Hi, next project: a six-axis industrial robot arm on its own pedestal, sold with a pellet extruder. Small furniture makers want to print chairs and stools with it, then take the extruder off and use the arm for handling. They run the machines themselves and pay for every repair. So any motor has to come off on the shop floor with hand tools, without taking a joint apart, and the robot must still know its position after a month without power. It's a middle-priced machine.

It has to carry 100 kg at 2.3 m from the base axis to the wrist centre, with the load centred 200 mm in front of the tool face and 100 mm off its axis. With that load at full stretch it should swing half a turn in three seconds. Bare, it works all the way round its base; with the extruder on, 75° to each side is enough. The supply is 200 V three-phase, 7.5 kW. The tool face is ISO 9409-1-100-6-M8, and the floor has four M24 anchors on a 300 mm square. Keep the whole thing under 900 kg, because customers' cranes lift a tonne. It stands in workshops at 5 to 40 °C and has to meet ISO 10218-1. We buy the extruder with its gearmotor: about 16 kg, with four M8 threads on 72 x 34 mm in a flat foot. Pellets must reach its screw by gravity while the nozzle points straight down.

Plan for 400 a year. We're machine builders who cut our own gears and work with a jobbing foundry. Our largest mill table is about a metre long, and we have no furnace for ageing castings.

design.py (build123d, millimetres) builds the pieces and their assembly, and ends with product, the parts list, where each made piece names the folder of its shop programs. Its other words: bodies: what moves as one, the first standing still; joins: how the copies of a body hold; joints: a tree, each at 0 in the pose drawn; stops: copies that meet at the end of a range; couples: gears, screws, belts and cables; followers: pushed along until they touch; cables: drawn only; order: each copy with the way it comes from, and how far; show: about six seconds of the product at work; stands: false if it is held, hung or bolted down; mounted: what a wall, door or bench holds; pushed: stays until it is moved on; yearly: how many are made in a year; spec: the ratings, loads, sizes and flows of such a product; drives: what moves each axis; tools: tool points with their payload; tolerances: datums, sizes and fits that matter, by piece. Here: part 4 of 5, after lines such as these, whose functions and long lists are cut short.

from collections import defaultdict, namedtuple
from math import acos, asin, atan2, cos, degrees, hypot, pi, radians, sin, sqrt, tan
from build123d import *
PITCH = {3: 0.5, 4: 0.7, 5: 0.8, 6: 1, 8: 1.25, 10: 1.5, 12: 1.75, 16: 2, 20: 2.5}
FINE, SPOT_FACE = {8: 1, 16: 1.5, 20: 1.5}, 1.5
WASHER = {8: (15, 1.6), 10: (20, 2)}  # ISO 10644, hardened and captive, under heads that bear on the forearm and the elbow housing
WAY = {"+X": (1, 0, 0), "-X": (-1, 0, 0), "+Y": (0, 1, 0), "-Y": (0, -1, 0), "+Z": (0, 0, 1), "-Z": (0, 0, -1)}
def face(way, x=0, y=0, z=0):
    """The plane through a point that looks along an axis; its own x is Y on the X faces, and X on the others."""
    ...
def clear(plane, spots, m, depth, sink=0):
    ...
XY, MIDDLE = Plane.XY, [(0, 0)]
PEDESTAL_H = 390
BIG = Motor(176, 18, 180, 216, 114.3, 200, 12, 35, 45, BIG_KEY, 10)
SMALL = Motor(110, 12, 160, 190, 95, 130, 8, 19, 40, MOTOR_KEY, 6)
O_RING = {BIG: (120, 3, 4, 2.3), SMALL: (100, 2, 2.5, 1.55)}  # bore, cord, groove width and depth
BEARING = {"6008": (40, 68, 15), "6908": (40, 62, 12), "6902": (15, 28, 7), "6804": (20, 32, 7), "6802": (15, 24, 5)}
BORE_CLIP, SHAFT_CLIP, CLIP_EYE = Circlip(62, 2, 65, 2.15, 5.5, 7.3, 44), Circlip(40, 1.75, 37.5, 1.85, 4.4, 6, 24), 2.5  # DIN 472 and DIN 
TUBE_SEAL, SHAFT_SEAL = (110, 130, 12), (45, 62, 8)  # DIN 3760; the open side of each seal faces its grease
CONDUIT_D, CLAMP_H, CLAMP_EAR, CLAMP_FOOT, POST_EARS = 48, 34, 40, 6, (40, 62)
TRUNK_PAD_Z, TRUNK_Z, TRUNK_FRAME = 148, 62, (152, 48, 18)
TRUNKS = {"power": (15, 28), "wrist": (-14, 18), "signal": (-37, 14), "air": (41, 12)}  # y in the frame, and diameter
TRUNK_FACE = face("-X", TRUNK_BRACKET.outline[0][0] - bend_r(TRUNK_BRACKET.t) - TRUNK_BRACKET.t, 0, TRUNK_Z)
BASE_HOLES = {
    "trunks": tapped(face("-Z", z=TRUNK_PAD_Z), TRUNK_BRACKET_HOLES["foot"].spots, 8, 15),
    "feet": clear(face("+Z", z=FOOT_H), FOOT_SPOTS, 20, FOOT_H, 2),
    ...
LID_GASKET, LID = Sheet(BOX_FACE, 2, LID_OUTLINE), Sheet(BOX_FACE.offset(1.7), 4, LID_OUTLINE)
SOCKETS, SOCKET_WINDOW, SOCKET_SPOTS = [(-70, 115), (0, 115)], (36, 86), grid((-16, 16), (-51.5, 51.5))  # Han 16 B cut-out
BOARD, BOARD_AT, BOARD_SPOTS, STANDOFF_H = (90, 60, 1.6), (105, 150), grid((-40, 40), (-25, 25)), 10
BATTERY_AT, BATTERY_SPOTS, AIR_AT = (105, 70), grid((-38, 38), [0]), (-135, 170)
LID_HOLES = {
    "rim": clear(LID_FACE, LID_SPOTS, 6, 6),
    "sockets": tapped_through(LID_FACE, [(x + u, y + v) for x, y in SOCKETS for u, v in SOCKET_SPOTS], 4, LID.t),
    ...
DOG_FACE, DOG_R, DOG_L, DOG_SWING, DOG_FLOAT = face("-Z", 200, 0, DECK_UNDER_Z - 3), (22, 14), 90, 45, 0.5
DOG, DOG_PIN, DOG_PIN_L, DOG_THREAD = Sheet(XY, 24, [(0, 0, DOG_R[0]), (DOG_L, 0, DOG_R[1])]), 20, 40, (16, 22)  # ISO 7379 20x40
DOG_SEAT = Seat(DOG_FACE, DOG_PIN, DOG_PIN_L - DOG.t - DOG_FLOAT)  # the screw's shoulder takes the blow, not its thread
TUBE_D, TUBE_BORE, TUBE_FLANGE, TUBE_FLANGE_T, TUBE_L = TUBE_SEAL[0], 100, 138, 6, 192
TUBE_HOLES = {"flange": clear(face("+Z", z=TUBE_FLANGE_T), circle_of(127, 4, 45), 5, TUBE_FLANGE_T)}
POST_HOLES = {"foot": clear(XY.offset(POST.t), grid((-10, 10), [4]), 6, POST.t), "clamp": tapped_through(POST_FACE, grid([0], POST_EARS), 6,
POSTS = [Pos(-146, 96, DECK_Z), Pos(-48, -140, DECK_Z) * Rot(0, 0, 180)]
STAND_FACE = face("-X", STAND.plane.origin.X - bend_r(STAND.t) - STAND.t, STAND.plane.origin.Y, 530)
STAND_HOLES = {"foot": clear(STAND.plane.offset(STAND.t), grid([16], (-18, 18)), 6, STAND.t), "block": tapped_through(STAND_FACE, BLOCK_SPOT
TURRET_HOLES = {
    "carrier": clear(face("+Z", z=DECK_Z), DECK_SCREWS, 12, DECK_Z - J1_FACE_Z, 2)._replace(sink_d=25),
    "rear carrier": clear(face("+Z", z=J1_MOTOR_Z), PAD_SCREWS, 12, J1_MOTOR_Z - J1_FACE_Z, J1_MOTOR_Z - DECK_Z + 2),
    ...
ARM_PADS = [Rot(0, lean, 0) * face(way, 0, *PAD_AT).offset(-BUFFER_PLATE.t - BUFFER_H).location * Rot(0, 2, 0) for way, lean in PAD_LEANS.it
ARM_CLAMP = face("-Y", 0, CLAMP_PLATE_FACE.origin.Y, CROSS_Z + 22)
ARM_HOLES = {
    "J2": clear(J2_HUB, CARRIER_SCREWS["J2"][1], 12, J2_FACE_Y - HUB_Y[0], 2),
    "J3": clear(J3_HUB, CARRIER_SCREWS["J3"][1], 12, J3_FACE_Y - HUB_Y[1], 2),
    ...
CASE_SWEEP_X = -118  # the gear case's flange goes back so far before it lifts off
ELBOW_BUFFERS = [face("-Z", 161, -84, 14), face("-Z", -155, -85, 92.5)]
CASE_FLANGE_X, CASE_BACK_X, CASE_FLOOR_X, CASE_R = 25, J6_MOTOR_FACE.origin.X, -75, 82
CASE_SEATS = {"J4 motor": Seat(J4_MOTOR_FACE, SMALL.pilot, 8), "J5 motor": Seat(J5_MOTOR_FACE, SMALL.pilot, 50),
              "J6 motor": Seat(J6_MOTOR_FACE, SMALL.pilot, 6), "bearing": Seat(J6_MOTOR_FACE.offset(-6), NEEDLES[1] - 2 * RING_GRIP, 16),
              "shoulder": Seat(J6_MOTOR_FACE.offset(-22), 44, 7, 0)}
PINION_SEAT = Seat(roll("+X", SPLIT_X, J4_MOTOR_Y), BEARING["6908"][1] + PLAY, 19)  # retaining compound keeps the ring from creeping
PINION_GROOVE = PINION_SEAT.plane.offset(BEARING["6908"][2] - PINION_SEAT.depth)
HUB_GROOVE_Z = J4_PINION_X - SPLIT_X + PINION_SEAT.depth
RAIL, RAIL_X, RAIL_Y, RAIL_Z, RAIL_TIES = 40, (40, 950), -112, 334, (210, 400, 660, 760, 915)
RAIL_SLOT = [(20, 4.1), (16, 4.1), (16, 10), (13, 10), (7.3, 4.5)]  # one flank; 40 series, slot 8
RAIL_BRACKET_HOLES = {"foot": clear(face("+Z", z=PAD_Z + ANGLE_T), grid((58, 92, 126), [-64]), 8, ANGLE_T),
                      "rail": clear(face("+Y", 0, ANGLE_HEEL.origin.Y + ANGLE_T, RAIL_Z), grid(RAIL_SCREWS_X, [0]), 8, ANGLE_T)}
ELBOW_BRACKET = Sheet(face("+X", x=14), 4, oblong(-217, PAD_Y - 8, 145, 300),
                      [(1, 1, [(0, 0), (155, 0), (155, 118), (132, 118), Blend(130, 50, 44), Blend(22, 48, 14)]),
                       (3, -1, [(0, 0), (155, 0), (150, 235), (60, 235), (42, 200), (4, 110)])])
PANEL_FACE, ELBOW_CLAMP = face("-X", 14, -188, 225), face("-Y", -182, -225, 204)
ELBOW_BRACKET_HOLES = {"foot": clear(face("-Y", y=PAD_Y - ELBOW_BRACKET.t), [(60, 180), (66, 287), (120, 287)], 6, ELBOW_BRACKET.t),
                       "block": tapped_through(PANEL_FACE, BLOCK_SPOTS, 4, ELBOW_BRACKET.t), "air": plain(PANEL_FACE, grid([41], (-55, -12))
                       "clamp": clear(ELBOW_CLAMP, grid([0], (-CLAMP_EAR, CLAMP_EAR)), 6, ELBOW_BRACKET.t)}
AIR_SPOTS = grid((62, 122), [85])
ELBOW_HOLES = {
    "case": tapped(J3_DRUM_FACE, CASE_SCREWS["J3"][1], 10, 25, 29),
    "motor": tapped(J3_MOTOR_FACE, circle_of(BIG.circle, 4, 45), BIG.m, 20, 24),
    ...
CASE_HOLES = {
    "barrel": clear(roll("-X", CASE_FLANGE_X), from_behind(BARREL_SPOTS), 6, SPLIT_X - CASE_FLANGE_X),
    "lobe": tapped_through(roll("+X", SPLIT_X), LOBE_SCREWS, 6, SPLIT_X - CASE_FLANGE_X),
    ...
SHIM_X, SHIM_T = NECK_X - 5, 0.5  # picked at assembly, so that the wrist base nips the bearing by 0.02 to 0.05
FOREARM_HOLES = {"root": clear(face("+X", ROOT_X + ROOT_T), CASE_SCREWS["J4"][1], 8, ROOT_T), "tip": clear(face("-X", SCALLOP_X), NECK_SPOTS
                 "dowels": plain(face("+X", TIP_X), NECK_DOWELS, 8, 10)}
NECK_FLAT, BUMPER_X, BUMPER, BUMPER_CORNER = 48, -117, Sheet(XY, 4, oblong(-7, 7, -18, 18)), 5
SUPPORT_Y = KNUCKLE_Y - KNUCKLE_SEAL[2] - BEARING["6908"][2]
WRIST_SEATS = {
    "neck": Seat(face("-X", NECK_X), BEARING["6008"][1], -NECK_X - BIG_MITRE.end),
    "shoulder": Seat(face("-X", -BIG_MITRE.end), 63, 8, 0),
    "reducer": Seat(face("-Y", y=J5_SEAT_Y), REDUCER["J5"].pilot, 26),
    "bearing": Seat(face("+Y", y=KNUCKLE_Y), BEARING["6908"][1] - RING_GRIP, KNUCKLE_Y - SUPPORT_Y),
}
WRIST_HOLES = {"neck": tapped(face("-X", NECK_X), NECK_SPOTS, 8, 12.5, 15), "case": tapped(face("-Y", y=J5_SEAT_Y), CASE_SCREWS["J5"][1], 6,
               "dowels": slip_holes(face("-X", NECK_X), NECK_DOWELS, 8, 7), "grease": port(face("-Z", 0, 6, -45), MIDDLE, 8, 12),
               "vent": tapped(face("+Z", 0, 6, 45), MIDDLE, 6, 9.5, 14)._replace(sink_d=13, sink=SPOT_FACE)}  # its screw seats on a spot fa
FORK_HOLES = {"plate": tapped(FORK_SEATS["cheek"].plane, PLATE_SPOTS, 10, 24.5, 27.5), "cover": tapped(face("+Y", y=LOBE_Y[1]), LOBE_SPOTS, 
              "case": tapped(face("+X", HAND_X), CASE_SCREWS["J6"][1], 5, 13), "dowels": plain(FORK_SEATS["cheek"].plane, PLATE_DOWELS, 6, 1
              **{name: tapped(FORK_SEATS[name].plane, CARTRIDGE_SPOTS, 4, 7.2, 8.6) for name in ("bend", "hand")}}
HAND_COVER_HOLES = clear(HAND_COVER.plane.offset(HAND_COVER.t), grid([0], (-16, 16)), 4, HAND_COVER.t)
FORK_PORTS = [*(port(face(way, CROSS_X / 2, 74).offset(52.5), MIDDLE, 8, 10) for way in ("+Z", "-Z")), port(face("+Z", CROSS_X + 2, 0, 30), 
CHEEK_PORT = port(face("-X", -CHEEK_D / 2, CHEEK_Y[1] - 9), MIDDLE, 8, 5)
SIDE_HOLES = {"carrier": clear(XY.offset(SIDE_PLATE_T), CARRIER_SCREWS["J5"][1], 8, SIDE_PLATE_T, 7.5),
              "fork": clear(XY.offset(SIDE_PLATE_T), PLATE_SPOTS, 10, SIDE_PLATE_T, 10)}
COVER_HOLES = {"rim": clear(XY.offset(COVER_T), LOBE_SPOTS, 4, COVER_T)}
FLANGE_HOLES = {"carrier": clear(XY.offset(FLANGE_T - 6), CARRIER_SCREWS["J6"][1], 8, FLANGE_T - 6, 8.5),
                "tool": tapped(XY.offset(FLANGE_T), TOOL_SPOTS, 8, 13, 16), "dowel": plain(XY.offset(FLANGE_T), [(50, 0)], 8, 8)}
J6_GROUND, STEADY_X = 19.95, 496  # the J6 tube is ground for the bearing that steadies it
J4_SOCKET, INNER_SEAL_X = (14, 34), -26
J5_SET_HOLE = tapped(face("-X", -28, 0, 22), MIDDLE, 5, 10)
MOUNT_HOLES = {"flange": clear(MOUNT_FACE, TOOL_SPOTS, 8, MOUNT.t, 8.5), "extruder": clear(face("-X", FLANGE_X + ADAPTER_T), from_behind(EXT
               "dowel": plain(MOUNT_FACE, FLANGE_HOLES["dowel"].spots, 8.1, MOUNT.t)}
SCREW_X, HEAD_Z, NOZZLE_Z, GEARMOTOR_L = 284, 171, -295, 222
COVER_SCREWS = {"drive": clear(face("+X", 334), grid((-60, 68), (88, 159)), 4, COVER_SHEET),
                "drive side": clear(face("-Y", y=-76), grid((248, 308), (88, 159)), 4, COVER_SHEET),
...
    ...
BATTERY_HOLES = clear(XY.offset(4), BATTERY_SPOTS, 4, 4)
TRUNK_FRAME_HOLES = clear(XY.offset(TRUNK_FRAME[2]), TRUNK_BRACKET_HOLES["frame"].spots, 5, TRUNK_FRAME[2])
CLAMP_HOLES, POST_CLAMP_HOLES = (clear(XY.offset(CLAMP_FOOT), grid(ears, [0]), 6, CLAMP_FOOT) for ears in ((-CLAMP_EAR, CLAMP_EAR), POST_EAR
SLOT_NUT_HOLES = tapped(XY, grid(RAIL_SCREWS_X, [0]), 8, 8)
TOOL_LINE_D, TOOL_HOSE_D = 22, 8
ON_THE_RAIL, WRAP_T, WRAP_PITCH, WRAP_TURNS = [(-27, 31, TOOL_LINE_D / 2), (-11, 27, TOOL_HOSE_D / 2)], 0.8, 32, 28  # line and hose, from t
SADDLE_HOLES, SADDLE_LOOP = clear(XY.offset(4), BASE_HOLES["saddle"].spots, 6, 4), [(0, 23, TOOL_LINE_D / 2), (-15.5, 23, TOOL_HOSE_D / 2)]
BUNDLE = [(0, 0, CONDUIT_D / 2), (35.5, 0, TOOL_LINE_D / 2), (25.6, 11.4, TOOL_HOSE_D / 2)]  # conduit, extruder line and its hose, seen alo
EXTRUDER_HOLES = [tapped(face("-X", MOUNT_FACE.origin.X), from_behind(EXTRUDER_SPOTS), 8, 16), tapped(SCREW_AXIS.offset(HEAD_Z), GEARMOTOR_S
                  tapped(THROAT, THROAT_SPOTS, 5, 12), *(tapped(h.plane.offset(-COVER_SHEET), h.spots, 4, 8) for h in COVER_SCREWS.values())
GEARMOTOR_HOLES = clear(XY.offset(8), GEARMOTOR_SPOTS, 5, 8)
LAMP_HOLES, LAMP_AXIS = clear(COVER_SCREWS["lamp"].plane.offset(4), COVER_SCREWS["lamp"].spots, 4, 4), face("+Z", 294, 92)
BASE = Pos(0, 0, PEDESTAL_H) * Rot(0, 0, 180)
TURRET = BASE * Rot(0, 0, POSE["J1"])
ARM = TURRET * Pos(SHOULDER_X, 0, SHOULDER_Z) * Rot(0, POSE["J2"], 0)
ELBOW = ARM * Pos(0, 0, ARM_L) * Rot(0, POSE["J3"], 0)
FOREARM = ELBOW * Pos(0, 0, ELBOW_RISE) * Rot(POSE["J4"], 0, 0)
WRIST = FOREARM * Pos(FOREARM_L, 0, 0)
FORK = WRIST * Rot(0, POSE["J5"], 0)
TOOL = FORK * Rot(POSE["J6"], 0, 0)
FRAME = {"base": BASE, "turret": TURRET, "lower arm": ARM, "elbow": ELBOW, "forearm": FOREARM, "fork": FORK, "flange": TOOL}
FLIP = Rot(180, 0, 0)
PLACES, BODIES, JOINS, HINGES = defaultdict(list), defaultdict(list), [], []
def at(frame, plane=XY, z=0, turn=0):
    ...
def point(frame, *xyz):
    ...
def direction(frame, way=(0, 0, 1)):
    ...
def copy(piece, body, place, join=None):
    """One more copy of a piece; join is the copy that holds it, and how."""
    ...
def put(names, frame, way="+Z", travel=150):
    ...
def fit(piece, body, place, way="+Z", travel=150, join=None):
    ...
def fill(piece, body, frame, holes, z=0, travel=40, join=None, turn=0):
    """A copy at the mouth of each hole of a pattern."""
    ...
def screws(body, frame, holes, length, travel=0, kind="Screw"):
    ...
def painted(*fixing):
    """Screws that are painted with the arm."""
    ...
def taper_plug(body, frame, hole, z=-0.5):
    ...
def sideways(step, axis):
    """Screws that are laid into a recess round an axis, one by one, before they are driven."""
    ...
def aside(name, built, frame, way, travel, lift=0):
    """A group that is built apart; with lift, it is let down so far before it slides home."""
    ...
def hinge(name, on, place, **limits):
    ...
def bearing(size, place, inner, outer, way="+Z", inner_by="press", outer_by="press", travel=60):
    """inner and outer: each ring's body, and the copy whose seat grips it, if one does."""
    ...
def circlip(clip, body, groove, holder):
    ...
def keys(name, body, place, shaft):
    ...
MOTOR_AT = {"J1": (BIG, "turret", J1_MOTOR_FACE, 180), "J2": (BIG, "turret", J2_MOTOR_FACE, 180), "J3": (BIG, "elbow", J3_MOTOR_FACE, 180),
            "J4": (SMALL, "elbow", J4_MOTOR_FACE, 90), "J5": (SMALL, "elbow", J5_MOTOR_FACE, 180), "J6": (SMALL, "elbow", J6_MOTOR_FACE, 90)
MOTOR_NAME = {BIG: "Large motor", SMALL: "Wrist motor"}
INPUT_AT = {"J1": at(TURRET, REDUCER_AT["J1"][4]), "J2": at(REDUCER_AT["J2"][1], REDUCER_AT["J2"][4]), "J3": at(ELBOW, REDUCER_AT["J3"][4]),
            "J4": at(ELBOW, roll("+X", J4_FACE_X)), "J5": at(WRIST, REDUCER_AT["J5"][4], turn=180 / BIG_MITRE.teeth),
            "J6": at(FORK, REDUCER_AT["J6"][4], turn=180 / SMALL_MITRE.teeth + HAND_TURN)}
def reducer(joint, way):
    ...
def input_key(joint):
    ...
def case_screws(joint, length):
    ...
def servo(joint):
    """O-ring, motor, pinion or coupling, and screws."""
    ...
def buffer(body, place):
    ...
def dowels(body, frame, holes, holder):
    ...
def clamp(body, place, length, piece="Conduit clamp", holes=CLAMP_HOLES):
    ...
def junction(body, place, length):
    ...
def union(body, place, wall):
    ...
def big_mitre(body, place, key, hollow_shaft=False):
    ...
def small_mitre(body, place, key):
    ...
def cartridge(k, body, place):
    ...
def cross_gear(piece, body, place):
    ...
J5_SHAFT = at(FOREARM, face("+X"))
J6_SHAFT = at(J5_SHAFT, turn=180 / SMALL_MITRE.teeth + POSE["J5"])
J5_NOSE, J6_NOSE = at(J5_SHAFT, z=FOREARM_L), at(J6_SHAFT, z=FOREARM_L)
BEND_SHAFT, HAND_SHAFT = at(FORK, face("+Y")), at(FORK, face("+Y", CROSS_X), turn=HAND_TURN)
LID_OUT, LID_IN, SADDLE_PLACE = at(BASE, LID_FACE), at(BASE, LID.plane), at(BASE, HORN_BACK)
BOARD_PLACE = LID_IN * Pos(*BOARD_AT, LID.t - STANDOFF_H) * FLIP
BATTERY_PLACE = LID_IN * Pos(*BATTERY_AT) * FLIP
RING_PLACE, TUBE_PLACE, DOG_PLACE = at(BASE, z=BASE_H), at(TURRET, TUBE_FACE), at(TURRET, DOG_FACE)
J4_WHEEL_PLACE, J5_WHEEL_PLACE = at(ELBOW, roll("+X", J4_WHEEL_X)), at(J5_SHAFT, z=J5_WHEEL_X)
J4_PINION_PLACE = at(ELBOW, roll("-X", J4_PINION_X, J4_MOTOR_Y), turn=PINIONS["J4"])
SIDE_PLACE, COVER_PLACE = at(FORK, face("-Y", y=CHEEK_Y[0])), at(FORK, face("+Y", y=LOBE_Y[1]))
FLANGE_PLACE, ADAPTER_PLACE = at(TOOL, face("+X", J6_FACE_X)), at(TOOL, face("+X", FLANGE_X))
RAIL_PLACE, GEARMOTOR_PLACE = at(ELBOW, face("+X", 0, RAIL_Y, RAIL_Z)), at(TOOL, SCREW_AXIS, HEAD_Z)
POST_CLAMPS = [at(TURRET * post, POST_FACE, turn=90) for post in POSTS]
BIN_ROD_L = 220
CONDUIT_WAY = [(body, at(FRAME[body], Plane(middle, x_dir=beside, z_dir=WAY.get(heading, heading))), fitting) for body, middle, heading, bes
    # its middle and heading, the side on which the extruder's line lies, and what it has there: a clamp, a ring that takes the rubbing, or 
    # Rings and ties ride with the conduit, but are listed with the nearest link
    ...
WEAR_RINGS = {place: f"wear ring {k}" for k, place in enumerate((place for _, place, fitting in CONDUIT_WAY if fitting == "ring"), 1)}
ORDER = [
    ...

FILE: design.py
    *aside("turret", [fit("Turret", "turret", TURRET),
                      *aside("stop dog", [fit("Stop dog", "stop dog", at(DOG_PLACE, z=DOG_FLOAT)),
                                          fit("Dog buffer", "stop dog", at(DOG_PLACE, z=DOG_FLOAT + 1), "+X", 100, ("Stop dog-1", "glue"))], DOG_PLACE, "+Z", 40),
                      fit("Shoulder screw", "turret", at(DOG_PLACE, z=-DOG_SEAT.depth), travel=70)], TURRET, "+Z", 150),
    *(painted("turret", TURRET, TURRET_HOLES[name], 80, 500) for name in ("carrier", "rear carrier")), fill("Plug", "turret", TURRET, TURRET_HOLES["lugs"], travel=500),
    *aside("junction stand", [fit("Junction stand", "turret", TURRET), *junction("turret", at(TURRET, STAND_FACE), 10)], TURRET, "-X", 110, lift=450),
    screws("turret", TURRET, STAND_HOLES["foot"], 16),
    *aside("cable tube", [fit("Cable tube", "turret", TUBE_PLACE), *(fit("Tube grommet", "turret", at(TUBE_PLACE, mouth), travel=20, join=("Cable tube-1", "glue"))
                                                                    for mouth in (face("+Z", z=TUBE_FLANGE_T), face("-Z", z=-TUBE_L)))], TUBE_PLACE, "+Z", 230),
    screws("turret", TUBE_PLACE, TUBE_HOLES["flange"], 12), *servo("J1"),
    # J2
    reducer("J2", "-Z"), case_screws("J2", 50), *servo("J2"),
    fit("Screw M10x45", "J2 rotor", at(INPUT_AT["J2"], z=MOTOR_GAP["J2"] - BIG.reach - INPUT_GRIP) * FLIP),
    *aside("lower arm", [fit("Lower arm", "lower arm", ARM), *(step for pad in ARM_PADS for step in buffer("lower arm", ARM * pad))], ARM, "-Y", 150),
    painted("lower arm", ARM, ARM_HOLES["J2"], 50),
    # J3
    *aside("elbow", [fit("Elbow housing", "elbow", ELBOW), dowels("elbow", ELBOW, ELBOW_HOLES["dowels"], "Elbow housing-1"),
                     reducer("J3", "-Z"), case_screws("J3", 45), *servo("J3"),
                     fit("Screw M10x45", "J3 rotor", at(INPUT_AT["J3"], z=MOTOR_GAP["J3"] - BIG.reach - INPUT_GRIP) * FLIP),
                     *(step for pad in ELBOW_BUFFERS for step in buffer("elbow", at(ELBOW, pad)))], ELBOW, "+Y", 150),
    painted("lower arm", ARM, ARM_HOLES["J3"], 45),
    # J4
    reducer("J4", "+Z"), screws("elbow", ELBOW, ELBOW_HOLES["carrier"], 35, kind="Washer screw"),
    fit("J4 wheel", "J4 input", J4_WHEEL_PLACE, "-Z", 40), screws("J4 input", J4_WHEEL_PLACE, J4_WHEEL_HOLES, 25),
    fit("Shaft seal", "J4 input", at(J4_WHEEL_PLACE, z=SHAFT_SEAL[2]) * FLIP, "+Z", 30, ("J4 wheel-1", "press")),
    fit("Forearm", "forearm", FOREARM, "+X"), screws("forearm", FOREARM, FOREARM_HOLES["root"], 30, kind="Washer screw"), fit("Shim", "forearm", at(J5_NOSE, z=SHIM_X), travel=20),
    # the long shafts and their motors
    *aside("shafts", [
        fit("J5 tube", "J5 shaft", J5_SHAFT), fit("Steady bush", "J5 shaft", J5_SHAFT, "-Z", 450, ("J5 tube-1", "glue")),
        fit("J5 rear end", "J5 shaft", J5_SHAFT, "-Z", 30, ("J5 tube-1", "weld")), fit("J5 front end", "J5 shaft", J5_NOSE, "+Z", 30, ("J5 tube-1", "weld")),
        *aside("inner shaft", [fit("J6 tube", "J6 rotor", J6_SHAFT), fit("J6 rear end", "J6 rotor", J6_SHAFT, "-Z", 30, ("J6 tube-1", "weld")),
                               fit("J6 front end", "J6 rotor", J6_NOSE, "+Z", 30, ("J6 tube-1", "weld")),
                               bearing("6804", at(J5_SHAFT, z=STEADY_X), ("J6 rotor", "J6 tube-1"), ("J5 shaft", None), inner_by="glue", travel=640)], J5_SHAFT, "-Z", 1250),
        fit("Inner seal", "J5 shaft", at(J5_SHAFT, z=INNER_SEAL_X) * FLIP, travel=70, join=("J5 rear end-1", "press")),
        *aside("sleeve", [fit("Bearing sleeve", "forearm", J5_NOSE), fit("Shaft seal", "forearm", at(J5_NOSE, z=-70), join=("Bearing sleeve-1", "press"))], J5_NOSE, "+Z", 150),
        bearing("6008", at(J5_NOSE, z=-60), ("J5 shaft", "J5 front end-1"), ("forearm", None)),  # clamped between sleeve and wrist base
        bearing("6802", at(J5_NOSE, z=-33), ("J6 rotor", "J6 front end-1"), ("J5 shaft", "J5 front end-1"), outer_by="glue"),
        *big_mitre("J5 shaft", J5_NOSE * FLIP, keys("j5 front end", "J5 shaft", J5_NOSE, "J5 front end-1"), hollow_shaft=True),
        *small_mitre("J6 rotor", J6_NOSE * FLIP, keys("j6 front end", "J6 rotor", J6_NOSE, "J6 front end-1"))], J5_SHAFT, "+Z", 1150),
    *keys("j5 rear end", "J5 shaft", J5_SHAFT, "J5 rear end-1"),  # only now that the shaft is through its seal
    fit("J5 wheel", "J5 shaft", J5_WHEEL_PLACE, "-Z", 60), fit("Set screw", "J5 shaft", at(J5_WHEEL_PLACE, J5_SET_HOLE.plane, -1), travel=12),
    *aside("gear case", [fit("Gear case", "elbow", ELBOW),
                         bearing("6908", at(ELBOW, PINION_SEAT.plane, -PINION_SEAT.depth), ("J4 pinion", "J4 pinion-1"), ("elbow", "Gear case-1"), outer_by="glue"),
                         circlip(BORE_CLIP, "elbow", at(ELBOW, PINION_GROOVE), "Gear case-1"), fit("J4 pinion", "J4 pinion", J4_PINION_PLACE, "-Z", 100),
                         circlip(SHAFT_CLIP, "J4 pinion", at(J4_PINION_PLACE, z=HUB_GROOVE_Z), "J4 pinion-1")], ELBOW, "-X", CASE_FLANGE_X - CASE_SWEEP_X - 3, lift=250),
    painted("elbow", ELBOW, CASE_HOLES["barrel"], 35, 300), painted("elbow", ELBOW, ELBOW_HOLES["lobe"], 50),
    fit("Needle bearing", "elbow", at(ELBOW, CASE_SEATS["shoulder"].plane), travel=40, join=("Gear case-1", "press")), *servo("J4"), *servo("J5"), *servo("J6"),
    # J5
    dowels("forearm", FOREARM, FOREARM_HOLES["dowels"], "Forearm-1"),
    fit("Wrist base", "forearm", WRIST, "+X"), *sideways(screws("forearm", FOREARM, FOREARM_HOLES["tip"], 30, kind="Washer screw"), FOREARM),
    *(fit("Wrist bumper", "forearm", at(WRIST, face(way, BUMPER_X), NECK_FLAT), join=("Wrist base-1", "glue")) for way in ("+Z", "-Z")),
    bearing("6908", at(BEND_SHAFT, z=SUPPORT_Y), ("fork", None), ("forearm", "Wrist base-1")),  # the floating bearing of J5: the cartridge slides in it
    fit("Knuckle seal", "forearm", at(WRIST, WRIST_SEATS["bearing"].plane) * FLIP, "-Z", 20, ("Wrist base-1", "press")),
    fit("Wrist fork", "fork", FORK, "+X", 200),
    *aside("J5 gearing", [reducer("J5", "-Z"), *big_mitre("J5 input", at(INPUT_AT["J5"], z=MITRE_APEX["J5"]) * FLIP, input_key("J5"))], WRIST, "-Y", 100), case_screws("J5", 25),
    dowels("fork", FORK, FORK_HOLES["dowels"], "Wrist fork-1"),
    fit("Side plate", "fork", SIDE_PLACE), painted("fork", SIDE_PLACE, SIDE_HOLES["carrier"], 16), painted("fork", SIDE_PLACE, SIDE_HOLES["fork"], 30),
    # J6
    *cartridge(1, "bend shaft", BEND_SHAFT), *cartridge(2, "hand shaft", HAND_SHAFT),
    *cross_gear("Bend gear", "bend shaft", BEND_SHAFT), *cross_gear("Hand gear", "hand shaft", HAND_SHAFT),
    fit("Side cover", "fork", COVER_PLACE), fill("Button screw M4x12", "fork", COVER_PLACE, COVER_HOLES["rim"]),
    *aside("J6 gearing", [reducer("J6", "-Z"), *small_mitre("J6 input", at(INPUT_AT["J6"], z=MITRE_APEX["J6"]) * FLIP, input_key("J6"))], FORK, "+X", 100), case_screws("J6", 25),
    fit("Tool flange", "flange", FLANGE_PLACE), screws("flange", FLANGE_PLACE, FLANGE_HOLES["carrier"], 16),
    # plugs and grease nipples
    fill("Flat plug", "turret", TURRET, TURRET_HOLES["eye"]),
    fill("Flat plug", "lower arm", ARM, ARM_HOLES["stop"]), fill("Flat plug", "elbow", ELBOW, ELBOW_HOLES["side"]),
    *(fill("Port plug", "lower arm", ARM, ARM_HOLES[name]) for name in ("J2 plugs", "J3 plugs")),
    *(fill("Grease nipple", body, FRAME[body], holes, travel=15) for body, holes in (("turret", TURRET_HOLES["J1 grease"]), ("elbow", ELBOW_HOLES["grease"]), ("elbow", CASE_HOLES["grease"]))),
    fill("Angled nipple", "turret", TURRET, TURRET_HOLES["J2 grease"], travel=15, turn=180),
    taper_plug("elbow", ELBOW, ELBOW_HOLES["drain"]), taper_plug("elbow", ELBOW, CASE_HOLES["vent"]), taper_plug("forearm", WRIST, WRIST_HOLES["grease"]),
    *(taper_plug("fork", FORK, hole) for hole in FORK_PORTS), taper_plug("fork", FORK, CHEEK_PORT, 1.5),
    fit("Hand cover", "fork", FORK, "-Z", 10), fill("Button screw M4x8", "fork", FORK, HAND_COVER_HOLES, travel=10),
    screws("turret", TURRET, TURRET_HOLES["J1 vent"], 6, 450), screws("forearm", WRIST, WRIST_HOLES["vent"], 6),
    put([copy(part, "elbow", at(ELBOW, ELBOW_HOLES["air"].plane) * Pos(*spot)) for spot in AIR_SPOTS for part in ("Air fitting", "Air cap")], ELBOW, travel=40),
    screws("turret", TURRET, TURRET_HOLES["shelf"], 10), screws("elbow", ELBOW, ELBOW_HOLES["lug"], 10),  # they close spare fixing holes
    # what carries the harness
    fit("Slot grommet", "turret", TURRET, "+Y", 60, ("Turret-1", "glue")), fit("Tie mount", "base", SADDLE_PLACE, travel=20), screws("base", SADDLE_PLACE, SADDLE_HOLES, 12),
    *(step for post, place in zip(POSTS, POST_CLAMPS) for step in (
        fit("Clamp post", "turret", TURRET * post), screws("turret", TURRET * post, POST_HOLES["foot"], 16, 400), *clamp("turret", place, 12, "Post clamp", POST_CLAMP_HOLES))),
    *aside("arm clamp", [fit("Clamp plate", "lower arm", ARM), *clamp("lower arm", at(ARM, ARM_CLAMP), 16)], at(ARM, ARM_CLAMP), "-Y", 282, lift=150),
    painted("lower arm", ARM, ARM_HOLES["cross"], 60),
    *aside("elbow bracket", [fit("Elbow bracket", "elbow", ELBOW),
                             *(step for spot in ELBOW_BRACKET_HOLES["air"].spots for step in union("elbow", at(ELBOW, PANEL_FACE) * Pos(*spot) * Rot(0, 0, 30), ELBOW_BRACKET.t)),
                             *junction("elbow", at(ELBOW, PANEL_FACE), 8), *clamp("elbow", at(ELBOW, ELBOW_CLAMP, turn=90), 20),
                             fill("Lock nut", "elbow", at(ELBOW, ELBOW_CLAMP, -ELBOW_BRACKET.t, 90) * FLIP, CLAMP_HOLES, -CLAMP_FOOT, 15)], ELBOW, "-Y", 100),
    screws("elbow", ELBOW, ELBOW_BRACKET_HOLES["foot"], 16),

    fit("Trunk clamp", "base", at(BASE, TRUNK_FACE), travel=260), screws("base", at(BASE, TRUNK_FACE), TRUNK_FRAME_HOLES, 25, 260),
    fill("Earth lug", "base", BASE, BASE_HOLES["earth"], travel=10), fill("Screw M6x8", "base", BASE, BASE_HOLES["earth"], 1, 12),
    fit("Plate gasket", "base", BASE, "-X"),
    *aside("connector plate", [
        fit("Connector plate", "base", BASE),
        put([copy("Standoff", "base", LID_OUT * Pos(*spot) * FLIP, ("Connector plate-1", "press")) for spot in LID_HOLES["board"].spots], LID_OUT, "+Z", 20),
        fit("Battery board", "base", BOARD_PLACE), screws("base", BOARD_PLACE, clear(XY.offset(BOARD[2]), BOARD_SPOTS, 3, BOARD[2]), 6),
        fit("Battery pack", "base", BATTERY_PLACE), screws("base", BATTERY_PLACE, BATTERY_HOLES, 8),
        *(step for spot in SOCKETS for step in (put([copy(part, "base", LID_OUT * Pos(*spot)) for part in ("Heavy connector", "Hood gland")], LID_OUT),
                                                screws("base", LID_OUT * Pos(*spot), clear(XY.offset(5), SOCKET_SPOTS, 4, 5), 10))),
        *union("base", LID_OUT * Pos(*AIR_AT), LID.t)], LID_OUT, "+Z", 80),
    screws("base", BASE, LID_HOLES["rim"], 16),
    # cable rail
    fit("Rail bracket", "elbow", ELBOW), screws("elbow", ELBOW, RAIL_BRACKET_HOLES["foot"], 20),
    *aside("rail", [fit("Cable rail", "elbow", RAIL_PLACE), fit("Slot nut", "elbow", at(ELBOW, face("+Y", 0, RAIL_Y + RAIL_SLOT[1][0], RAIL_Z)), "-X")], ELBOW, "+Z", 60),
    screws("elbow", ELBOW, RAIL_BRACKET_HOLES["rail"], 20),
    *(fit("Rail cap", "elbow", at(RAIL_PLACE, face(way, z=x)), travel=15, join=("Cable rail-1", "press")) for way, x in zip(("-Z", "+Z"), RAIL_X)),
    {"put": [copy("Spiral wrap", "elbow", RAIL_PLACE, ("Cable tie-1", "tie"))], "in_place": "wound"},
    {"put": [copy("Cable tie", "elbow", at(RAIL_PLACE, z=x), ("Cable rail-1", "tie")) for x in RAIL_TIES], "in_place": "tied"},
    {"put": [copy("Bundle tie", body, place) for body, place, fitting in CONDUIT_WAY if fitting == "tie"], "in_place": "tied"},
    put([copy("Wear ring", name, place) for place, name in WEAR_RINGS.items()], ARM, "-Y"),
    # extruder
    fill("Dowel 8x40", "flange", FLANGE_PLACE, FLANGE_HOLES["dowel"], -8, join=("Tool flange-1", "press")),
    fit("Tool adapter", "flange", ADAPTER_PLACE), fit("Mount plate", "flange", TOOL, "+X"), screws("flange", TOOL, MOUNT_HOLES["flange"], 35),
    put([copy("Extruder body", "flange", TOOL), copy("Extruder screw", "screw", TOOL)], TOOL, "+X"), screws("flange", TOOL, MOUNT_HOLES["extruder"], 30),
    put([*(copy(part, "flange", GEARMOTOR_PLACE) for part in ("Gearbox case", "Gearmotor case", "Gearmotor plug", "Gearmotor encoder")), copy("Gearmotor shaft", "screw", GEARMOTOR_PLACE)], TOOL),
    screws("flange", GEARMOTOR_PLACE, GEARMOTOR_HOLES, 16, 260),
    *(step for name in ("drive", "barrel") for step in (fit(f"{name.capitalize()} cover", "flange", TOOL, "+X"), fill("Button screw M4x8", "flange", TOOL, COVER_SCREWS[name]))),
    fill("Button screw M4x8", "flange", TOOL, COVER_SCREWS["drive side"]),
    fit("Terminal cover", "flange", TOOL, "-Y", 110), fill("Button screw M4x8", "flange", TOOL, COVER_SCREWS["terminal"]),
    fit("Nozzle lamp", "flange", TOOL, "+Y", 30), screws("flange", TOOL, LAMP_HOLES, 12, 120),
    fit("Hopper", "flange", TOOL, "+Y", 60), screws("flange", TOOL, HOPPER_HOLES["throat"], 16),
    fit("Window plug", "flange", at(TOOL, SIGHT_FACE), travel=10, join=("Hopper-1", "glue")),
    *(fit("Level window", "flange", at(TOOL, plane), travel=8, join=("Hopper-1", "glue")) for plane in LEVEL_FACES),
    fill("Tie rod", "flange", TOOL, BIN_LID_HOLES["rods"], 9, 20),
    fill("Nut M4", "flange", at(TOOL, HOPPER_MOUTH, -6) * FLIP, clear(XY, ROD_SPOTS, 4, 6), travel=26, turn=90),
    fit("Pellet bin", "flange", at(TOOL, HOPPER_MOUTH), travel=BIN_ROD_L, join=("Hopper-1", "glue")), put([copy("Bin lid", "flange", TOOL)], at(TOOL, HOPPER_MOUTH), "+Z", 30),
    fill("Knurled nut", "flange", TOOL, BIN_LID_HOLES["rods"], travel=10),
]
for name, on, place in (("J1 input", "turret", INPUT_AT["J1"]), ("J4 input", "elbow", INPUT_AT["J4"]), ("J5 input", "forearm", INPUT_AT["J5"]),
                        ("J5 shaft", "forearm", J5_SHAFT), ("J6 input", "fork", INPUT_AT["J6"]), ("J4 pinion", "elbow", J4_PINION_PLACE), ("screw", "flange", GEARMOTOR_PLACE)):
    hinge(name, on, place)
hinge("stop dog", "turret", DOG_PLACE, range=[-DOG_SWING, DOG_SWING])
for place, name in WEAR_RINGS.items():
    hinge(name, "lower arm", place, slack=True)

# ---------------------------------------------------------------- pieces

WHITE, GREY, BLACK = "#f3f1e8 paint", "#9a9c9e paint", "black paint"
IRON, DUCTILE, A356, GEAR_STEEL = "cast iron", "ductile iron", "aluminium A356", "case-hardening steel 16MnCr5"  # the A356 links leave the foundry solution treated and aged to T6
S235, S355, ALLOY_STEEL = "mild steel S235", "structural steel S355", "alloy steel 42CrMo4"
AL6061, AL5052 = "aluminium 6061-T6", "aluminium 5052-H32"
MADE = {
    "Pedestal sole": (S235, GREY), "Pedestal column": (S235, GREY), "Pedestal plate": (S235, GREY), "Base": (IRON, WHITE), "Stop bar": (S235, "blackened steel"),
    "Connector plate": (S235, BLACK), "Plate gasket": ("rubber NBR", "black rubber"), "Battery board": ("FR4", "green plastic"),
    "Reducer ring": (S355, WHITE), "Centre gear": (GEAR_STEEL, "steel"), "Turret": (DUCTILE, WHITE), "Cable tube": (S355, "steel"),
    "J1 pinion": (GEAR_STEEL, "steel"), "Clamp post": (S235, BLACK), "Junction stand": (S235, BLACK), "Buffer": ("rubber NBR", "black rubber"),
    "Buffer plate": (S235, "blackened steel"), "Lower arm": (DUCTILE, WHITE), "Elbow housing": (DUCTILE, WHITE), "Gear case": (A356, WHITE),
    "J4 wheel": (GEAR_STEEL, "steel"), "J4 pinion": (GEAR_STEEL, "steel"), "J5 wheel": (GEAR_STEEL, "steel"), "J5 pinion": (GEAR_STEEL, "steel"),
    "Elbow bracket": (S235, BLACK), "Rail bracket": (AL6061, "aluminium"), "Cable rail": ("aluminium 6063-T6", "aluminium"),
    "Forearm": (A356, WHITE), "J5 tube": (S355, "steel"), "J6 tube": (S355, "steel"), "J5 rear end": (S355, "steel"), "J5 front end": (S355, "steel"),
    "J6 rear end": (S355, "steel"), "J6 front end": (S355, "steel"), "Steady bush": (S355, "steel"), "Bearing sleeve": (AL6061, "aluminium"),
    "Wrist base": (DUCTILE, WHITE), "Wrist bumper": ("rubber NBR", "black rubber"), "Wrist fork": (A356, WHITE),
    "Side plate": ("aluminium 7075-T6", WHITE), "Side cover": (AL6061, WHITE), "Cartridge": (ALLOY_STEEL, "steel"), "Cross shaft": (ALLOY_STEEL, "steel"),
    "Bend gear": (GEAR_STEEL, "steel"), "Hand gear": (GEAR_STEEL, "steel"), "Tool flange": (ALLOY_STEEL, "blackened steel"),
    "Tool adapter": (AL6061, BLACK), "Mount plate": (AL6061, "aluminium"), "Drive cover": (AL5052, WHITE), "Barrel cover": (AL5052, WHITE),
    "Terminal cover": (AL5052, WHITE), "Hopper": (A356, WHITE), "Pellet bin": ("acrylic", "#5c3028 plastic"), "Bin lid": ("acetal (POM)", "black plastic"),
    "Stop dog": (S355, "blackened steel"), "Bearing spacer": (ALLOY_STEEL, "steel"), "Hand cover": (AL6061, "aluminium"),
    "Motor coupling": (GEAR_STEEL, "steel"), "Dog buffer": ("rubber NBR", "black rubber"), "Trunk bracket": (S235, BLACK), "Clamp plate": (S235, BLACK),
}


def tapped_in(*patterns):
    return [{"male": False, "d": h.m, "pitch": PITCH[h.m], "from": point(h.plane.location, *spot, 0), "to": point(h.plane.location, *spot, -h.tap)}
            for h in patterns if h.tap for spot in h.spots]


def stud(m, length, pitch=None):
    return [{"male": True, "d": m, "pitch": pitch or PITCH[m], "from": [0, 0, 0], "to": [0, 0, -length]}]


def bought(name, finish, material, grams, threads=()):
    return {"bought": name, "finish": finish, "material": material, "grams": grams, **({"threads": threads} if threads else {})}


MOTOR_UNIT = {BIG: ("AC servo motor 200 V 5.5 kW 35 Nm, to 4000 rpm, 176 frame, with shaft seal, 24 V 70 Nm brake, thermistor and 17-bit absolute encoder", (14500, 6500, 2800, 200)),
              SMALL: ("AC servo motor 200 V 1.5 kW 7.2 Nm, to 4000 rpm, 110 frame, with shaft seal, 24 V 14 Nm brake, thermistor and 17-bit absolute encoder", (4300, 1800, 800, 100))}
REDUCER_UNIT = {  # name, then grams of case, carrier, input, main bearing, disc and crankshaft
    "J1": ("sealed hollow cycloidal reducer 2500 Nm 80:1", (13500, 14500, 7500, 1100, 3700, 470)),
    "J2": ("sealed two-stage cycloidal reducer 4900 Nm 201:1", (11500, 17500, 500, 1000, 5000, 850)),
    "J3": ("sealed two-stage cycloidal reducer 2200 Nm 181:1", (7200, 6500, 400, 550, 2000, 400)),
    "J4": ("sealed hollow cycloidal reducer 980 Nm 80:1 with tapered roller main bearings, 4500 Nm tilting", (6300, 4000, 3100, 380, 800)),
    "J5": ("sealed compact cycloidal reducer 500 Nm 69:1", (1700, 1950, 440, 150, 400)),
    "J6": ("sealed compact cycloidal reducer 245 Nm 81:1", (800, 1050, 80, 90, 120)),
}
EXTRUDER_UNIT = "pellet extruder, 20 mm screw, three 230 V 300 W band heaters with thermocouples and thermal fuse"
GEARMOTOR_UNIT = "servo gearmotor 200 V 750 W with 10:1 planetary gearbox"
CONNECTOR_UNIT = "keyed heavy-duty connector Han 16 B for four modules, 500 V, to 70 A a contact: bulkhead housing, and hood with cable gland"
AIR_UNIT = "push-in air fitting M10, capped"
PIECES = {name: {"folder": name.lower().replace(" ", "_"), "material": material, "finish": finish} for name, (material, finish) in MADE.items()}
PIECES |= {name: {"bought": "ISO4762 " + name.split()[1]} for name in PLACES if name.startswith("Screw")}
PIECES |= {name: {"bought": "ISO4762 " + name.split()[2], "finish": WHITE} for name in PLACES if name.startswith("Painted screw")}
PIECES |= {f"Washer screw M{m}x{length}": bought(f"socket screw M{m}x{length} 10.9 with captive hardened washer {WASHER[m][0]}", finish, "steel", grams, stud(m, length - WASHER[m][1]))
           for m, length, finish, grams in ((8, 30, WHITE, 18), (10, 35, "blackened steel", 35))}
for motor, (unit, grams) in MOTOR_UNIT.items():
    holes = {"rotor": [shaft_hole(motor)], "stator": [CAP_HOLES] if motor is BIG else []}
    for part, finish, mass in zip(("stator", "rotor", "brake", "encoder"), (BLACK, "steel", "blackened steel", "green plastic"), grams):
        PIECES[f"{MOTOR_NAME[motor]} {part}"] = bought(unit, finish, "steel", mass, tapped_in(*holes.get(part, ())))
    PIECES[f"{MOTOR_NAME[motor]} O ring"] = {"bought": "ORING {}x{}".format(*O_RING[motor])}
for joint, (unit, grams) in REDUCER_UNIT.items():
    holes = {"reducer case": [case_holes(joint)], "reducer carrier": [carrier_holes(joint)], "reducer input": [INPUT_HOLES[joint]] if joint in INPUT_HOLES else []}
    for part, mass in zip(("reducer case", "reducer carrier", "reducer input", "main bearing", "cycloid disc", "crankshaft"), grams):
        PIECES[f"{joint} {part}"] = bought(unit, WHITE if part == "reducer case" else "steel", "steel", mass, tapped_in(*holes.get(part, ())))
for ring in ("inner", "outer"):
    PIECES |= {f"Bearing {size} {ring}": {"bought": f"BEARING {size}"} for size in ("6902", "6804", "6802")}  # all sealed, 2RS
    PIECES |= {f"Bearing {size} {ring}": bought(f"ball bearing {size}-2RS", "steel", "steel", grams) for size, grams in (("6008", 95), ("6908", 55))}
PIECES |= {
    "Foot bolt": {"bought": "ISO4017 M20x70", "finish": "zinc steel"}, "Foot washer": {"bought": "ISO7089 M20", "finish": "zinc steel"}, "Set screw": {"bought": "ISO4026 M5x6"},
    "Button screw M4x8": {"bought": "ISO7380 M4x8", "finish": "zinc steel"}, "Button screw M4x12": {"bought": "ISO7380 M4x12", "finish": WHITE},
    "Dowel 6x16": {"bought": "ISO2338 6x16"}, "Dowel 8x16": {"bought": "ISO2338 8x16"}, "Dowel 8x40": {"bought": "ISO2338 8x40"}, "Dowel 10x30": {"bought": "ISO2338 10x30"},
    "Standoff": {"bought": f"STANDOFF M3x{STANDOFF_H}"}, "Lock nut": {"bought": "ISO7040 M6"}, "Knurled nut": {"bought": "DIN466 M4"},
    "Tie rod": {"bought": f"ROD M4x{BIN_ROD_L}"}, "Nut M4": {"bought": "ISO4032 M4"}, "Union nut": {"bought": "ISO4035 M16x1.5"},
    **{f"End screw M{m}": bought(f"socket screw M{m}x{length + t} with captive washer {d}", "blackened steel", "steel", grams, stud(m, length))
       for m, (length, (d, t), grams) in END_SCREWS.items()},
    "Key 5x12": bought("parallel key DIN 6885 AB 5x5x12", "steel", "steel", 2), "Key 8x16": bought("parallel key DIN 6885-3 AB 8x5x16", "steel", "steel", 5),
    "Key 6x20": bought("parallel key DIN 6885-3 A 6x4x20", "steel", "steel", 4), "Shim": bought("shim ring DIN 988 55x68x0.5", "steel", "steel", 5),
    "Shoulder screw": bought("shoulder screw ISO 7379 20x40, M16, 12.9", "blackened steel", "steel", 200, stud(*DOG_THREAD)),
    "Large mitre shim": bought("shim ring DIN 988 35x45x0.5", "steel", "steel", 2), "Small mitre shim": bought("precision shim ring 14x18x0.5", "steel", "steel", 0.4),
    "Wrist motor plug": bought(MOTOR_UNIT[SMALL][0], "chrome", "zinc", 40),
    "Large mitre gear": bought("hardened mitre gear, module 2, 30 teeth, keyed bore 34", "blackened steel", "steel", 170, tapped_in(MITRE_SET_HOLE)),
    "Small mitre gear": bought("hardened mitre gear, module 1.5, 24 teeth, keyed bore 14", "blackened steel", "steel", 50),
    "Circlip 62": bought("circlip for bores DIN 472 62x2", "blackened steel", "spring steel", 12),
    "Circlip 40": bought("circlip for shafts DIN 471 40x1.75", "blackened steel", "spring steel", 6),
    "Needle bearing": bought("drawn-cup needle roller bearing HK 4016", "steel", "steel", 39),
    "Tube seal": bought("radial lip seal DIN 3760 110x130x12", "black rubber", "rubber NBR", 60),
    "Shaft seal": bought("radial lip seal DIN 3760 45x62x8", "black rubber", "rubber FKM", 15),
    "Inner seal": bought("radial lip seal 25x33x6", "black rubber", "rubber FKM", 4), "Knuckle seal": bought("radial lip seal DIN 3760 42x62x7", "black rubber", "rubber NBR", 14),
    "Plug": bought("screw plug M16 with hexagon socket", "blackened steel", "steel", 60, stud(16, 12)),
    "Flat plug": bought("screw plug DIN 908 M16x1.5", "blackened steel", "steel", 24, stud(16, 12, FINE[16])),
    "Port plug": bought("screw plug M20x1.5 with collar and captive sealing ring", "blackened steel", "steel", 42, stud(20, 12, FINE[20])),
    "Taper plug": bought("short taper screw plug M8x1 with sealing coat", "blackened steel", "steel", 2, stud(8, 6, FINE[8])),
    "Angled nipple": bought("grease nipple on a 90 degree adapter, M6", "zinc steel", "steel", 60, stud(6, 5)),
    "Grease nipple": bought("grease nipple DIN 71412 A M6", "zinc steel", "steel", 4, stud(6, 5)),
    "Air fitting": bought(AIR_UNIT, "#3a6fd0 plastic", "brass", 14, stud(10, 8)), "Air cap": bought(AIR_UNIT, "chrome", "brass", 12),
    "Bulkhead union": bought("push-in bulkhead union M16x1.5 for 12 mm hose", "chrome", "brass", 35, stud(16, 22, 1.5)),
    "Heavy connector": bought(CONNECTOR_UNIT, GREY, "aluminium", 550), "Hood gland": bought(CONNECTOR_UNIT, "brass", "brass", 90),
    "Junction block": bought("keyed modular plug-in connector block with cable clamps, 500 V, with 70 A and 40 A power modules and signal modules", "black plastic", "PA6", 320),
    "Trunk clamp": bought("split cable entry frame with four strain-relief grommets, 28, 18, 14 and 12", "black plastic", "PA6", 120),
    "Battery pack": bought("lithium battery pack 3.6 V 5 Ah in holder, with lead and keyed plug", "black plastic", "ABS", 55),
    "Conduit clamp": bought("conduit clamp NW 48", "black plastic", "PA6", 50), "Post clamp": bought("conduit clamp NW 48 with one-sided foot", "black plastic", "PA6", 45),
    "Wear ring": bought("two-part protector ring for corrugated conduit NW 48, free to turn", "black plastic", "PA6", 35),
    "Slot nut": bought("slot nut bar, slot 8, 4 x M8", "zinc steel", "steel", 80, tapped_in(SLOT_NUT_HOLES)),
    "Cable tie": bought("cable tie 4.8 x 250", "black plastic", "PA6", 2), "Bundle tie": bought("cable tie 9 x 300", "black plastic", "PA6", 4),
    "Spiral wrap": bought("spiral cable wrap, 19 wide, cut to length", "black plastic", "PA6", 40),
    "Tie mount": bought("screw-on saddle, 2 x M6, with cable tie 9 wide", "black plastic", "PA6", 10),
    "Rail cap": bought("end cap 40 x 40 with ribbed peg", "black plastic", "PA6", 7), "Window plug": bought("smoked window plug 22", "#2a2020 plastic", "PC", 3),
    "Level window": bought("oblong sight window 54 x 10", "clear", "PC", 4),
    "Tube grommet": bought("open grommet for a 100 bore", "black rubber", "rubber NBR", 16),
    "Slot grommet": bought("edge grommet strip, cut to 220", "black rubber", "rubber EPDM", 12),
    "Earth lug": bought("toothed earth ring terminal M6 for 6 mm2", "zinc steel", "copper", 3),
    "Extruder body": bought(EXTRUDER_UNIT, "aluminium", "aluminium", 9500, tapped_in(*EXTRUDER_HOLES)), "Extruder screw": bought(EXTRUDER_UNIT, "steel", "steel", 1100),
    "Gearbox case": bought(GEARMOTOR_UNIT, WHITE, "steel", 2200), "Gearmotor encoder": bought(GEARMOTOR_UNIT, "black plastic", "PA6", 120),
    "Gearmotor case": bought(GEARMOTOR_UNIT, "aluminium", "aluminium", 2300), "Gearmotor shaft": bought(GEARMOTOR_UNIT, "steel", "steel", 300),
    "Gearmotor plug": bought(GEARMOTOR_UNIT, "black plastic", "PA6", 1), "Nozzle lamp": bought("LED spot lamp 24 V 3 W with bracket", BLACK, "aluminium", 220),
}


# ---------------------------------------------------------------- harness

SHEATH, HOSE = "black rubber", "#2f7fe0 plastic"


def on(body, *stations):
    """Stations of a cable on one link: x, y, z and its heading there."""
    return [[body, point(FRAME[body], x, y, z), direction(FRAME[body], WAY.get(way, way))] for x, y, z, way in stations]


def cable(d, *runs, finish=SHEATH):
    return {"d": d, "finish": finish, "through": [station for run in runs for station in run]}


def into_motor(joint, k):
    """The end of a lead in a motor's power (0) or encoder (1) plug."""
    motor, body, plane, turn = MOTOR_AT[joint]
    place, (mouth, way) = at(FRAME[body], plane, turn=turn), motor_plugs(motor)[k]
    return [[body, point(place, *mouth), direction(place, [-w for w in way])]]


def on_lid(spot, z, way=(0, 0, -1)):
    return [["base", point(LID_OUT, *spot, z), direction(LID_OUT, way)]]


def up_the_tube(trunk, x, y):
    """Through the clamp in the base and up the J1 tube. The trunks are robot cables, for 360 degrees of twist a metre."""
    clamped = [(TRUNK_FACE.origin.X + along, TRUNKS[trunk][0], TRUNK_Z, "+X") for along in (-TRUNK_FRAME[2] - 4, 30)]
    return on("base", *clamped, (x, y, 170, "+Z")) + on("turret", (x, y, 420, "+Z"))


def along_the_conduit(u, v, first=0):
    """A way in or beside the conduit; what lies beside it swerves round the clamps and rings."""
    return [[body if u or v else WEAR_RINGS.get(place, body), point(place, u + 7.5 * (fitting != "tie" and u > CONDUIT_D / 2), v, z), direction(place)]
            for body, place, fitting in CONDUIT_WAY[first:] for z in ((-14, 14) if fitting == "clamp" else [0])]


def behind_the_motors(y, z, x, low, *onward):
    """From the elbow's junction block round the end of the J5 motor, where the lower arm can't pinch it."""
    return on("elbow", (-22, y, z, "-X"), (-165, y, z - 58, "-X"), (x + 50, y, z - 58, "-X"), (x, y + 50, low, (0, 1, -0.2)), *onward)


def to_the_extruder(d, k):
    """The way of the extruder's line (k = 0), or of the hose beside it: from the floor to the saddle on the horn, in a loop to the turret,
    along conduit and rail, and in a second loop to the flange."""
    (y, up, _), off = SADDLE_LOOP[k], 16 * k
    rail = (RAIL_Y + ON_THE_RAIL[k][0], RAIL_Z + ON_THE_RAIL[k][1])
    return (on("base", (-560, y - 70, d / 2 - PEDESTAL_H, "+X"), (-440, y - 70, -200, "+Z"), (-412, y - 62, 130, (0.15, 0.15, 1)))
            + [["base", point(SADDLE_PLACE, y, 0, up), direction(SADDLE_PLACE, WAY["-Y"])]]
            + on("base", (-332 - off / 2, 75, 340 + off, (0.15, 1, -0.1)), (-262 - off / 2, 240 + off / 2, 290 + off, (0.6, 0.8, -0.1)))
            + on("turret", (-150 - off, 280 + off / 2, 365, (0.2, 0, 1)), (-262 - off, 205 + off / 2, 450, (-0.6, -0.8, 0.15)))
            + along_the_conduit(*BUNDLE[k + 1][:2], first=1)
            + on("elbow", (-327, -280 + off, 168, "-X"), (-422 - off, -220, 255, (0, 0.5, 0.85)), (-300, -165 + off, 340 + off / 2, "+X"), (RAIL_X[0], *rail, "+X"), (RAIL_X[1] - 12 + off / 2, *rail, "+X"),
                 (1012, -146 + off, 290, (0, -0.15, -1)), (1072 + off / 2, -188 + off, 212 + off / 4, (0.85, -0.5, 0)), (1165 - 0.7 * off, -212 + 0.8 * off, 290 + off / 3, (0.4, 0.1, 0.9)))
            + on("flange", (212, -92 + off / 3, 114 + off, "+X"), (280 + off, -92, 46, "-Z")))


CABLES = [
    # base: the cabinet's cables, the power and signal trunks, the encoders' back-up battery, and the earth lead
    *(cable(d, on_lid((x, y - 70), 80, (0, -1, 0)), on("base", (-450, -x, -200, "-Z"), (-560, -x, d / 2 - PEDESTAL_H, "-X"))) for d, (x, y) in zip((28, 22), SOCKETS)),
    cable(28, on_lid(SOCKETS[0], -22), up_the_tube("power", -12, 19), on("turret", (90, 19, 522, "+X"))),
    *(cable(d, on_lid((SOCKETS[1][0], SOCKETS[1][1] + up), -22), up_the_tube(trunk, x, -12), on("turret", (90, -12, 522 - x, "+X")))
      for trunk, d, up, x in (("wrist", 18, -16, 8), ("signal", 14, 16, -14))),
    cable(3, on_lid((BATTERY_AT[0], BATTERY_AT[1] + 18), -18, (0, 1, 0)), on_lid((BOARD_AT[0], BOARD_AT[1] - 32), -27, (0, 1, 0)), on_lid((BOARD_AT[0], BOARD_AT[1] - 18), -12, (0, 0, 1))),
    cable(4, on_lid((BOARD_AT[0] - 30, BOARD_AT[1]), -12), on_lid((38, 148), -55, (-1, 0, 0)), on_lid((0, 146), -22, (0, 0, 1))),
    cable(5, on_lid((SOCKETS[0][0], SOCKETS[0][1] - 34), -22), on("base", (-290, 100, 55, (0, 0.85, -0.5)), (-344, 130, 33.5, "-X")), finish="#9ab820 plastic"),
    # turret: J1 and J2 leads
    *(cable(d, on("turret", (108, -23, z, "-Y"), (30, -100, z - 20, "-X"), (-240, -100, z - 26, "-X"), (-314, -42, z - 12, (0, 0.95, 0.3))), into_motor("J1", k)) for k, (d, z) in enumerate(((14, 534), (8, 566)))),
    cable(18, on("turret", (108, 33, 518, "+Y"), (176, 147, 505, (0.85, 0.5, 0))), into_motor("J2", 0)),
    cable(8, on("turret", (98, 33, 535, "+Y"), (150, 160, 505, (0.6, 0.8, 0))), into_motor("J2", 1)),
    # the conduit, and in it the wrist's power cable, that of J3, and the signal cable
    cable(CONDUIT_D, along_the_conduit(0, 0)),
    *(cable(d, on("turret", (90, 5 + side, 566, "-X"), (-25 + side / 2, 85 + side / 2, 560 + u, (-0.65, 0.72, -0.25))), along_the_conduit(u, v),
            on("elbow", (-322, -259, 204 - side, "-X"), (-376 - side, -224, 240, (0, 0.7, 0.7)), (-322, -189 + side, 276, "+X"), (-22, -189 + side, 252, "+X")))
      for d, u, v, side in ((18, -11, 0, 17), (14, 2, 13, 0), (12, 2, -13, -14))),
    # elbow: J3 to J6 leads
    cable(14, behind_the_motors(-204, 197, -329, 132, (-265, -20, 62, (0.6, 0.7, -0.4))), into_motor("J3", 0)),
    cable(8, behind_the_motors(-208, 210, -342, 144, (-280, -5, 60, (0.6, 0.7, -0.4))), into_motor("J3", 1)),
    cable(9, behind_the_motors(-180, 197, -304, 132, (-225, -62, 104, (0.8, 0.6, 0))), into_motor("J4", 0)),
    cable(7, behind_the_motors(-191, 197, -315, 132, (-234, -54, 94, (0.8, 0.6, -0.1))), into_motor("J4", 1)),
    cable(9, on("elbow", (-22, -180, 226, "-X"), (-200, -182, 240, "-X")), into_motor("J5", 0)),
    cable(7, on("elbow", (-22, -195, 226, "-X"), (-238, -192, 240, "-X")), into_motor("J5", 1)),
    cable(9, behind_the_motors(-186, 210, -311, 146, (-280, -74, 116, (0.7, 0.65, -0.25))), into_motor("J6", 0)),
    cable(7, behind_the_motors(-197, 210, -324, 146, (-300, -68, 116, (0.55, 0.8, -0.25))), into_motor("J6", 1)),
    # the robot's own air hose, from the union on the base through the conduit to the upper one on the elbow; the lower one is spare
    cable(12, on_lid(AIR_AT, -22), up_the_tube("air", 10, 36), on("turret", (14, 78, 520, (0, 0.7, 0.7)), (-50, 140, 570, (-0.9, 0.4, -0.1))),
          along_the_conduit(14, 0), on("elbow", (-322, -272, 186, "-X"), (-404, -240, 240, (0, 0.6, 0.8)), (-322, -200, 298, "+X"), (-130, -147, 284, "+X"), (-2, -147, 280, "+X")), finish=HOSE),
    # the extruder's line and cooling air
    cable(TOOL_LINE_D, to_the_extruder(TOOL_LINE_D, 0)), cable(TOOL_HOSE_D, to_the_extruder(TOOL_HOSE_D, 1), finish=HOSE),
    # its leads to gearmotor, encoder, heaters, nozzle ring and lamp
    cable(8, on("flange", (232, -62, 46, "+Z"), (226, -50, 140, (0, 0.5, 0.85)), (228, 25, 205, (0.1, 0.8, 0.6)), (SCREW_X, 47, HEAD_Z + GEARMOTOR_L - 60, "+Z"))),
    cable(6, on("flange", (226, -70, 46, "+Z"), (218, -52, 144, (0, 0.5, 0.85)), (222, 30, 204, (0.15, 0.75, 0.65)), (SCREW_X, 57, HEAD_Z + GEARMOTOR_L - 64, "+Z"),
                (SCREW_X, 57, HEAD_Z + GEARMOTOR_L - 20, "+Z"))),
    *(cable(4, on("flange", (SCREW_X + k * 8, -36, -102, "-Z"), (SCREW_X + k * 8, -26, z, (0, 0.4, -0.9)))) for k, z in enumerate((-150, -210))),
    cable(4, on("flange", (320, -90, -102, "-Z"), (322, -88, -215, "-Z"), (308, -41, -267, (-0.5, 0.85, 0)))),
    cable(4, on("flange", (230, -35, -102, "-Z"), (228, 10, -140, "+Y"), (235, 75, -112, (0.5, 0.5, 0.6)), (258, 90, -108, (1, 0.2, -0.3)), (276, 92, -140, "-Z"))),
]


def copies(piece, shape):
    return [place * shape for place in PLACES[piece]]


if __name__ == "__main__":
    assembly = Compound(children=[
        PLACES["Pedestal sole"][0] * make_pedestal_sole(),  # Pedestal sole-1
        PLACES["Pedestal column"][0] * make_pedestal_column(),  # Pedestal column-1
        PLACES["Pedestal plate"][0] * make_pedestal_plate(),  # Pedestal plate-1
        *copies("Dowel 10x30", make_dowel(10, 30)),  # Dowel 10x30
        PLACES["Base"][0] * make_base(),  # Base-1
        *copies("Foot washer", make_round(37, 0, 3, 21)),  # Foot washer
        *copies("Foot bolt", make_foot_bolt()),  # Foot bolt
        PLACES["Stop bar"][0] * make_stop_bar(),  # Stop bar-1
        *copies("Screw M8x20", make_cap_screw(8, 20)),  # Screw M8x20
        *copies("Flat plug", make_plug(21, 3)),  # Flat plug
        *copies("Taper plug", make_taper_plug()),  # Taper plug
        PLACES["Tube seal"][0] * make_lip_seal(*TUBE_SEAL),  # Tube seal-1
        PLACES["Reducer ring"][0] * make_reducer_ring(),  # Reducer ring-1
        PLACES["J1 reducer case"][0] * make_reducer_case("J1"),  # J1 reducer case-1
        PLACES["J1 reducer carrier"][0] * make_reducer_carrier("J1"),  # J1 reducer carrier-1
        PLACES["J1 reducer input"][0] * make_reducer_input("J1"),  # J1 reducer input-1
        *copies("J1 main bearing", make_main_bearing("J1")),  # J1 main bearing
        *copies("J1 cycloid disc", make_cycloid_disc("J1")),  # J1 cycloid disc
        *copies("J1 crankshaft", make_crankshaft("J1")),  # J1 crankshaft
        *copies("Painted screw M12x50", make_cap_screw(12, 50)),  # Painted screw M12x50
        PLACES["Centre gear"][0] * make_centre_gear(),  # Centre gear-1
        *copies("Screw M6x20", make_cap_screw(6, 20)),  # Screw M6x20
        *copies("Painted screw M12x65", make_cap_screw(12, 65)),  # Painted screw M12x65
        PLACES["Turret"][0] * make_turret(),  # Turret-1

        PLACES["Stop dog"][0] * make_stop_dog(),  # Stop dog-1
        PLACES["Dog buffer"][0] * make_dog_buffer(),  # Dog buffer-1
        PLACES["Shoulder screw"][0] * make_shoulder_screw(),  # Shoulder screw-1
        *copies("Painted screw M12x80", make_cap_screw(12, 80)),  # Painted screw M12x80
        *copies("Plug", make_plug(26, 12)),  # Plug
        PLACES["Cable tube"][0] * make_cable_tube(),  # Cable tube-1
        *copies("Tube grommet", make_tube_grommet()),  # Tube grommet
        *copies("Screw M5x12", make_cap_screw(5, 12)),  # Screw M5x12
        *copies("Large motor O ring", make_o_ring(BIG)),  # Large motor O ring
        *copies("Large motor stator", make_motor_stator(BIG)),  # Large motor stator
        *copies("Large motor brake", make_motor_brake(BIG)),  # Large motor brake
        *copies("Large motor encoder", make_motor_encoder(BIG)),  # Large motor encoder
        *copies("Large motor rotor", make_motor_rotor(BIG)),  # Large motor rotor
        *copies("Screw M12x35", make_cap_screw(12, 35)),  # Screw M12x35
        PLACES["J1 pinion"][0] * make_j1_pinion(),  # J1 pinion-1
        *copies("End screw M10", make_cap_screw(10, *END_SCREWS[10][:2])),  # End screw M10
        PLACES["J2 reducer case"][0] * make_reducer_case("J2"),  # J2 reducer case-1
        PLACES["J2 reducer carrier"][0] * make_reducer_carrier("J2"),  # J2 reducer carrier-1
        PLACES["J2 reducer input"][0] * make_reducer_input("J2"),  # J2 reducer input-1
        *copies("J2 main bearing", make_main_bearing("J2")),  # J2 main bearing
        *copies("J2 cycloid disc", make_cycloid_disc("J2")),  # J2 cycloid disc
        *copies("J2 crankshaft", make_crankshaft("J2")),  # J2 crankshaft
        *copies("Screw M10x45", make_cap_screw(10, 45)),  # Screw M10x45
        PLACES["Lower arm"][0] * make_lower_arm(),  # Lower arm-1
        *copies("Buffer plate", make_buffer_plate()),  # Buffer plate
        *copies("Buffer", make_buffer()),  # Buffer
        *copies("Screw M6x16", make_cap_screw(6, 16)),  # Screw M6x16
        PLACES["Elbow housing"][0] * make_elbow_housing(),  # Elbow housing-1
        PLACES["J3 reducer case"][0] * make_reducer_case("J3"),  # J3 reducer case-1
        PLACES["J3 reducer carrier"][0] * make_reducer_carrier("J3"),  # J3 reducer carrier-1
        PLACES["J3 reducer input"][0] * make_reducer_input("J3"),  # J3 reducer input-1
        *copies("J3 main bearing", make_main_bearing("J3")),  # J3 main bearing
        *copies("J3 cycloid disc", make_cycloid_disc("J3")),  # J3 cycloid disc
        *copies("J3 crankshaft", make_crankshaft("J3")),  # J3 crankshaft
        *copies("Painted screw M10x45", make_cap_screw(10, 45)),  # Painted screw M10x45
        *copies("Painted screw M12x45", make_cap_screw(12, 45)),  # Painted screw M12x45
        PLACES["J4 reducer case"][0] * make_reducer_case("J4"),  # J4 reducer case-1
        PLACES["J4 reducer carrier"][0] * make_reducer_carrier("J4"),  # J4 reducer carrier-1
        PLACES["J4 reducer input"][0] * make_reducer_input("J4"),  # J4 reducer input-1
        *copies("J4 main bearing", make_main_bearing("J4")),  # J4 main bearing
        *copies("J4 cycloid disc", make_cycloid_disc("J4")),  # J4 cycloid disc
        *copies("Washer screw M10x35", make_washer_screw(10, 35)),  # Washer screw M10x35
        PLACES["J4 wheel"][0] * make_j4_wheel(),  # J4 wheel-1
        *copies("Screw M5x25", make_cap_screw(5, 25)),  # Screw M5x25
        *copies("Shaft seal", make_lip_seal(*SHAFT_SEAL)),  # Shaft seal
        PLACES["Forearm"][0] * make_forearm(),  # Forearm-1
        *copies("Washer screw M8x30", make_washer_screw(8, 30)),  # Washer screw M8x30
        PLACES["Shim"][0] * make_round(BEARING["6008"][1] - 0.1, 0, SHIM_T, 55),  # Shim-1
        PLACES["J5 tube"][0] * make_j5_tube(),  # J5 tube-1
        PLACES["Steady bush"][0] * make_steady_bush(),  # Steady bush-1
        PLACES["J5 rear end"][0] * make_j5_rear_end(),  # J5 rear end-1
        PLACES["J5 front end"][0] * make_j5_front_end(),  # J5 front end-1
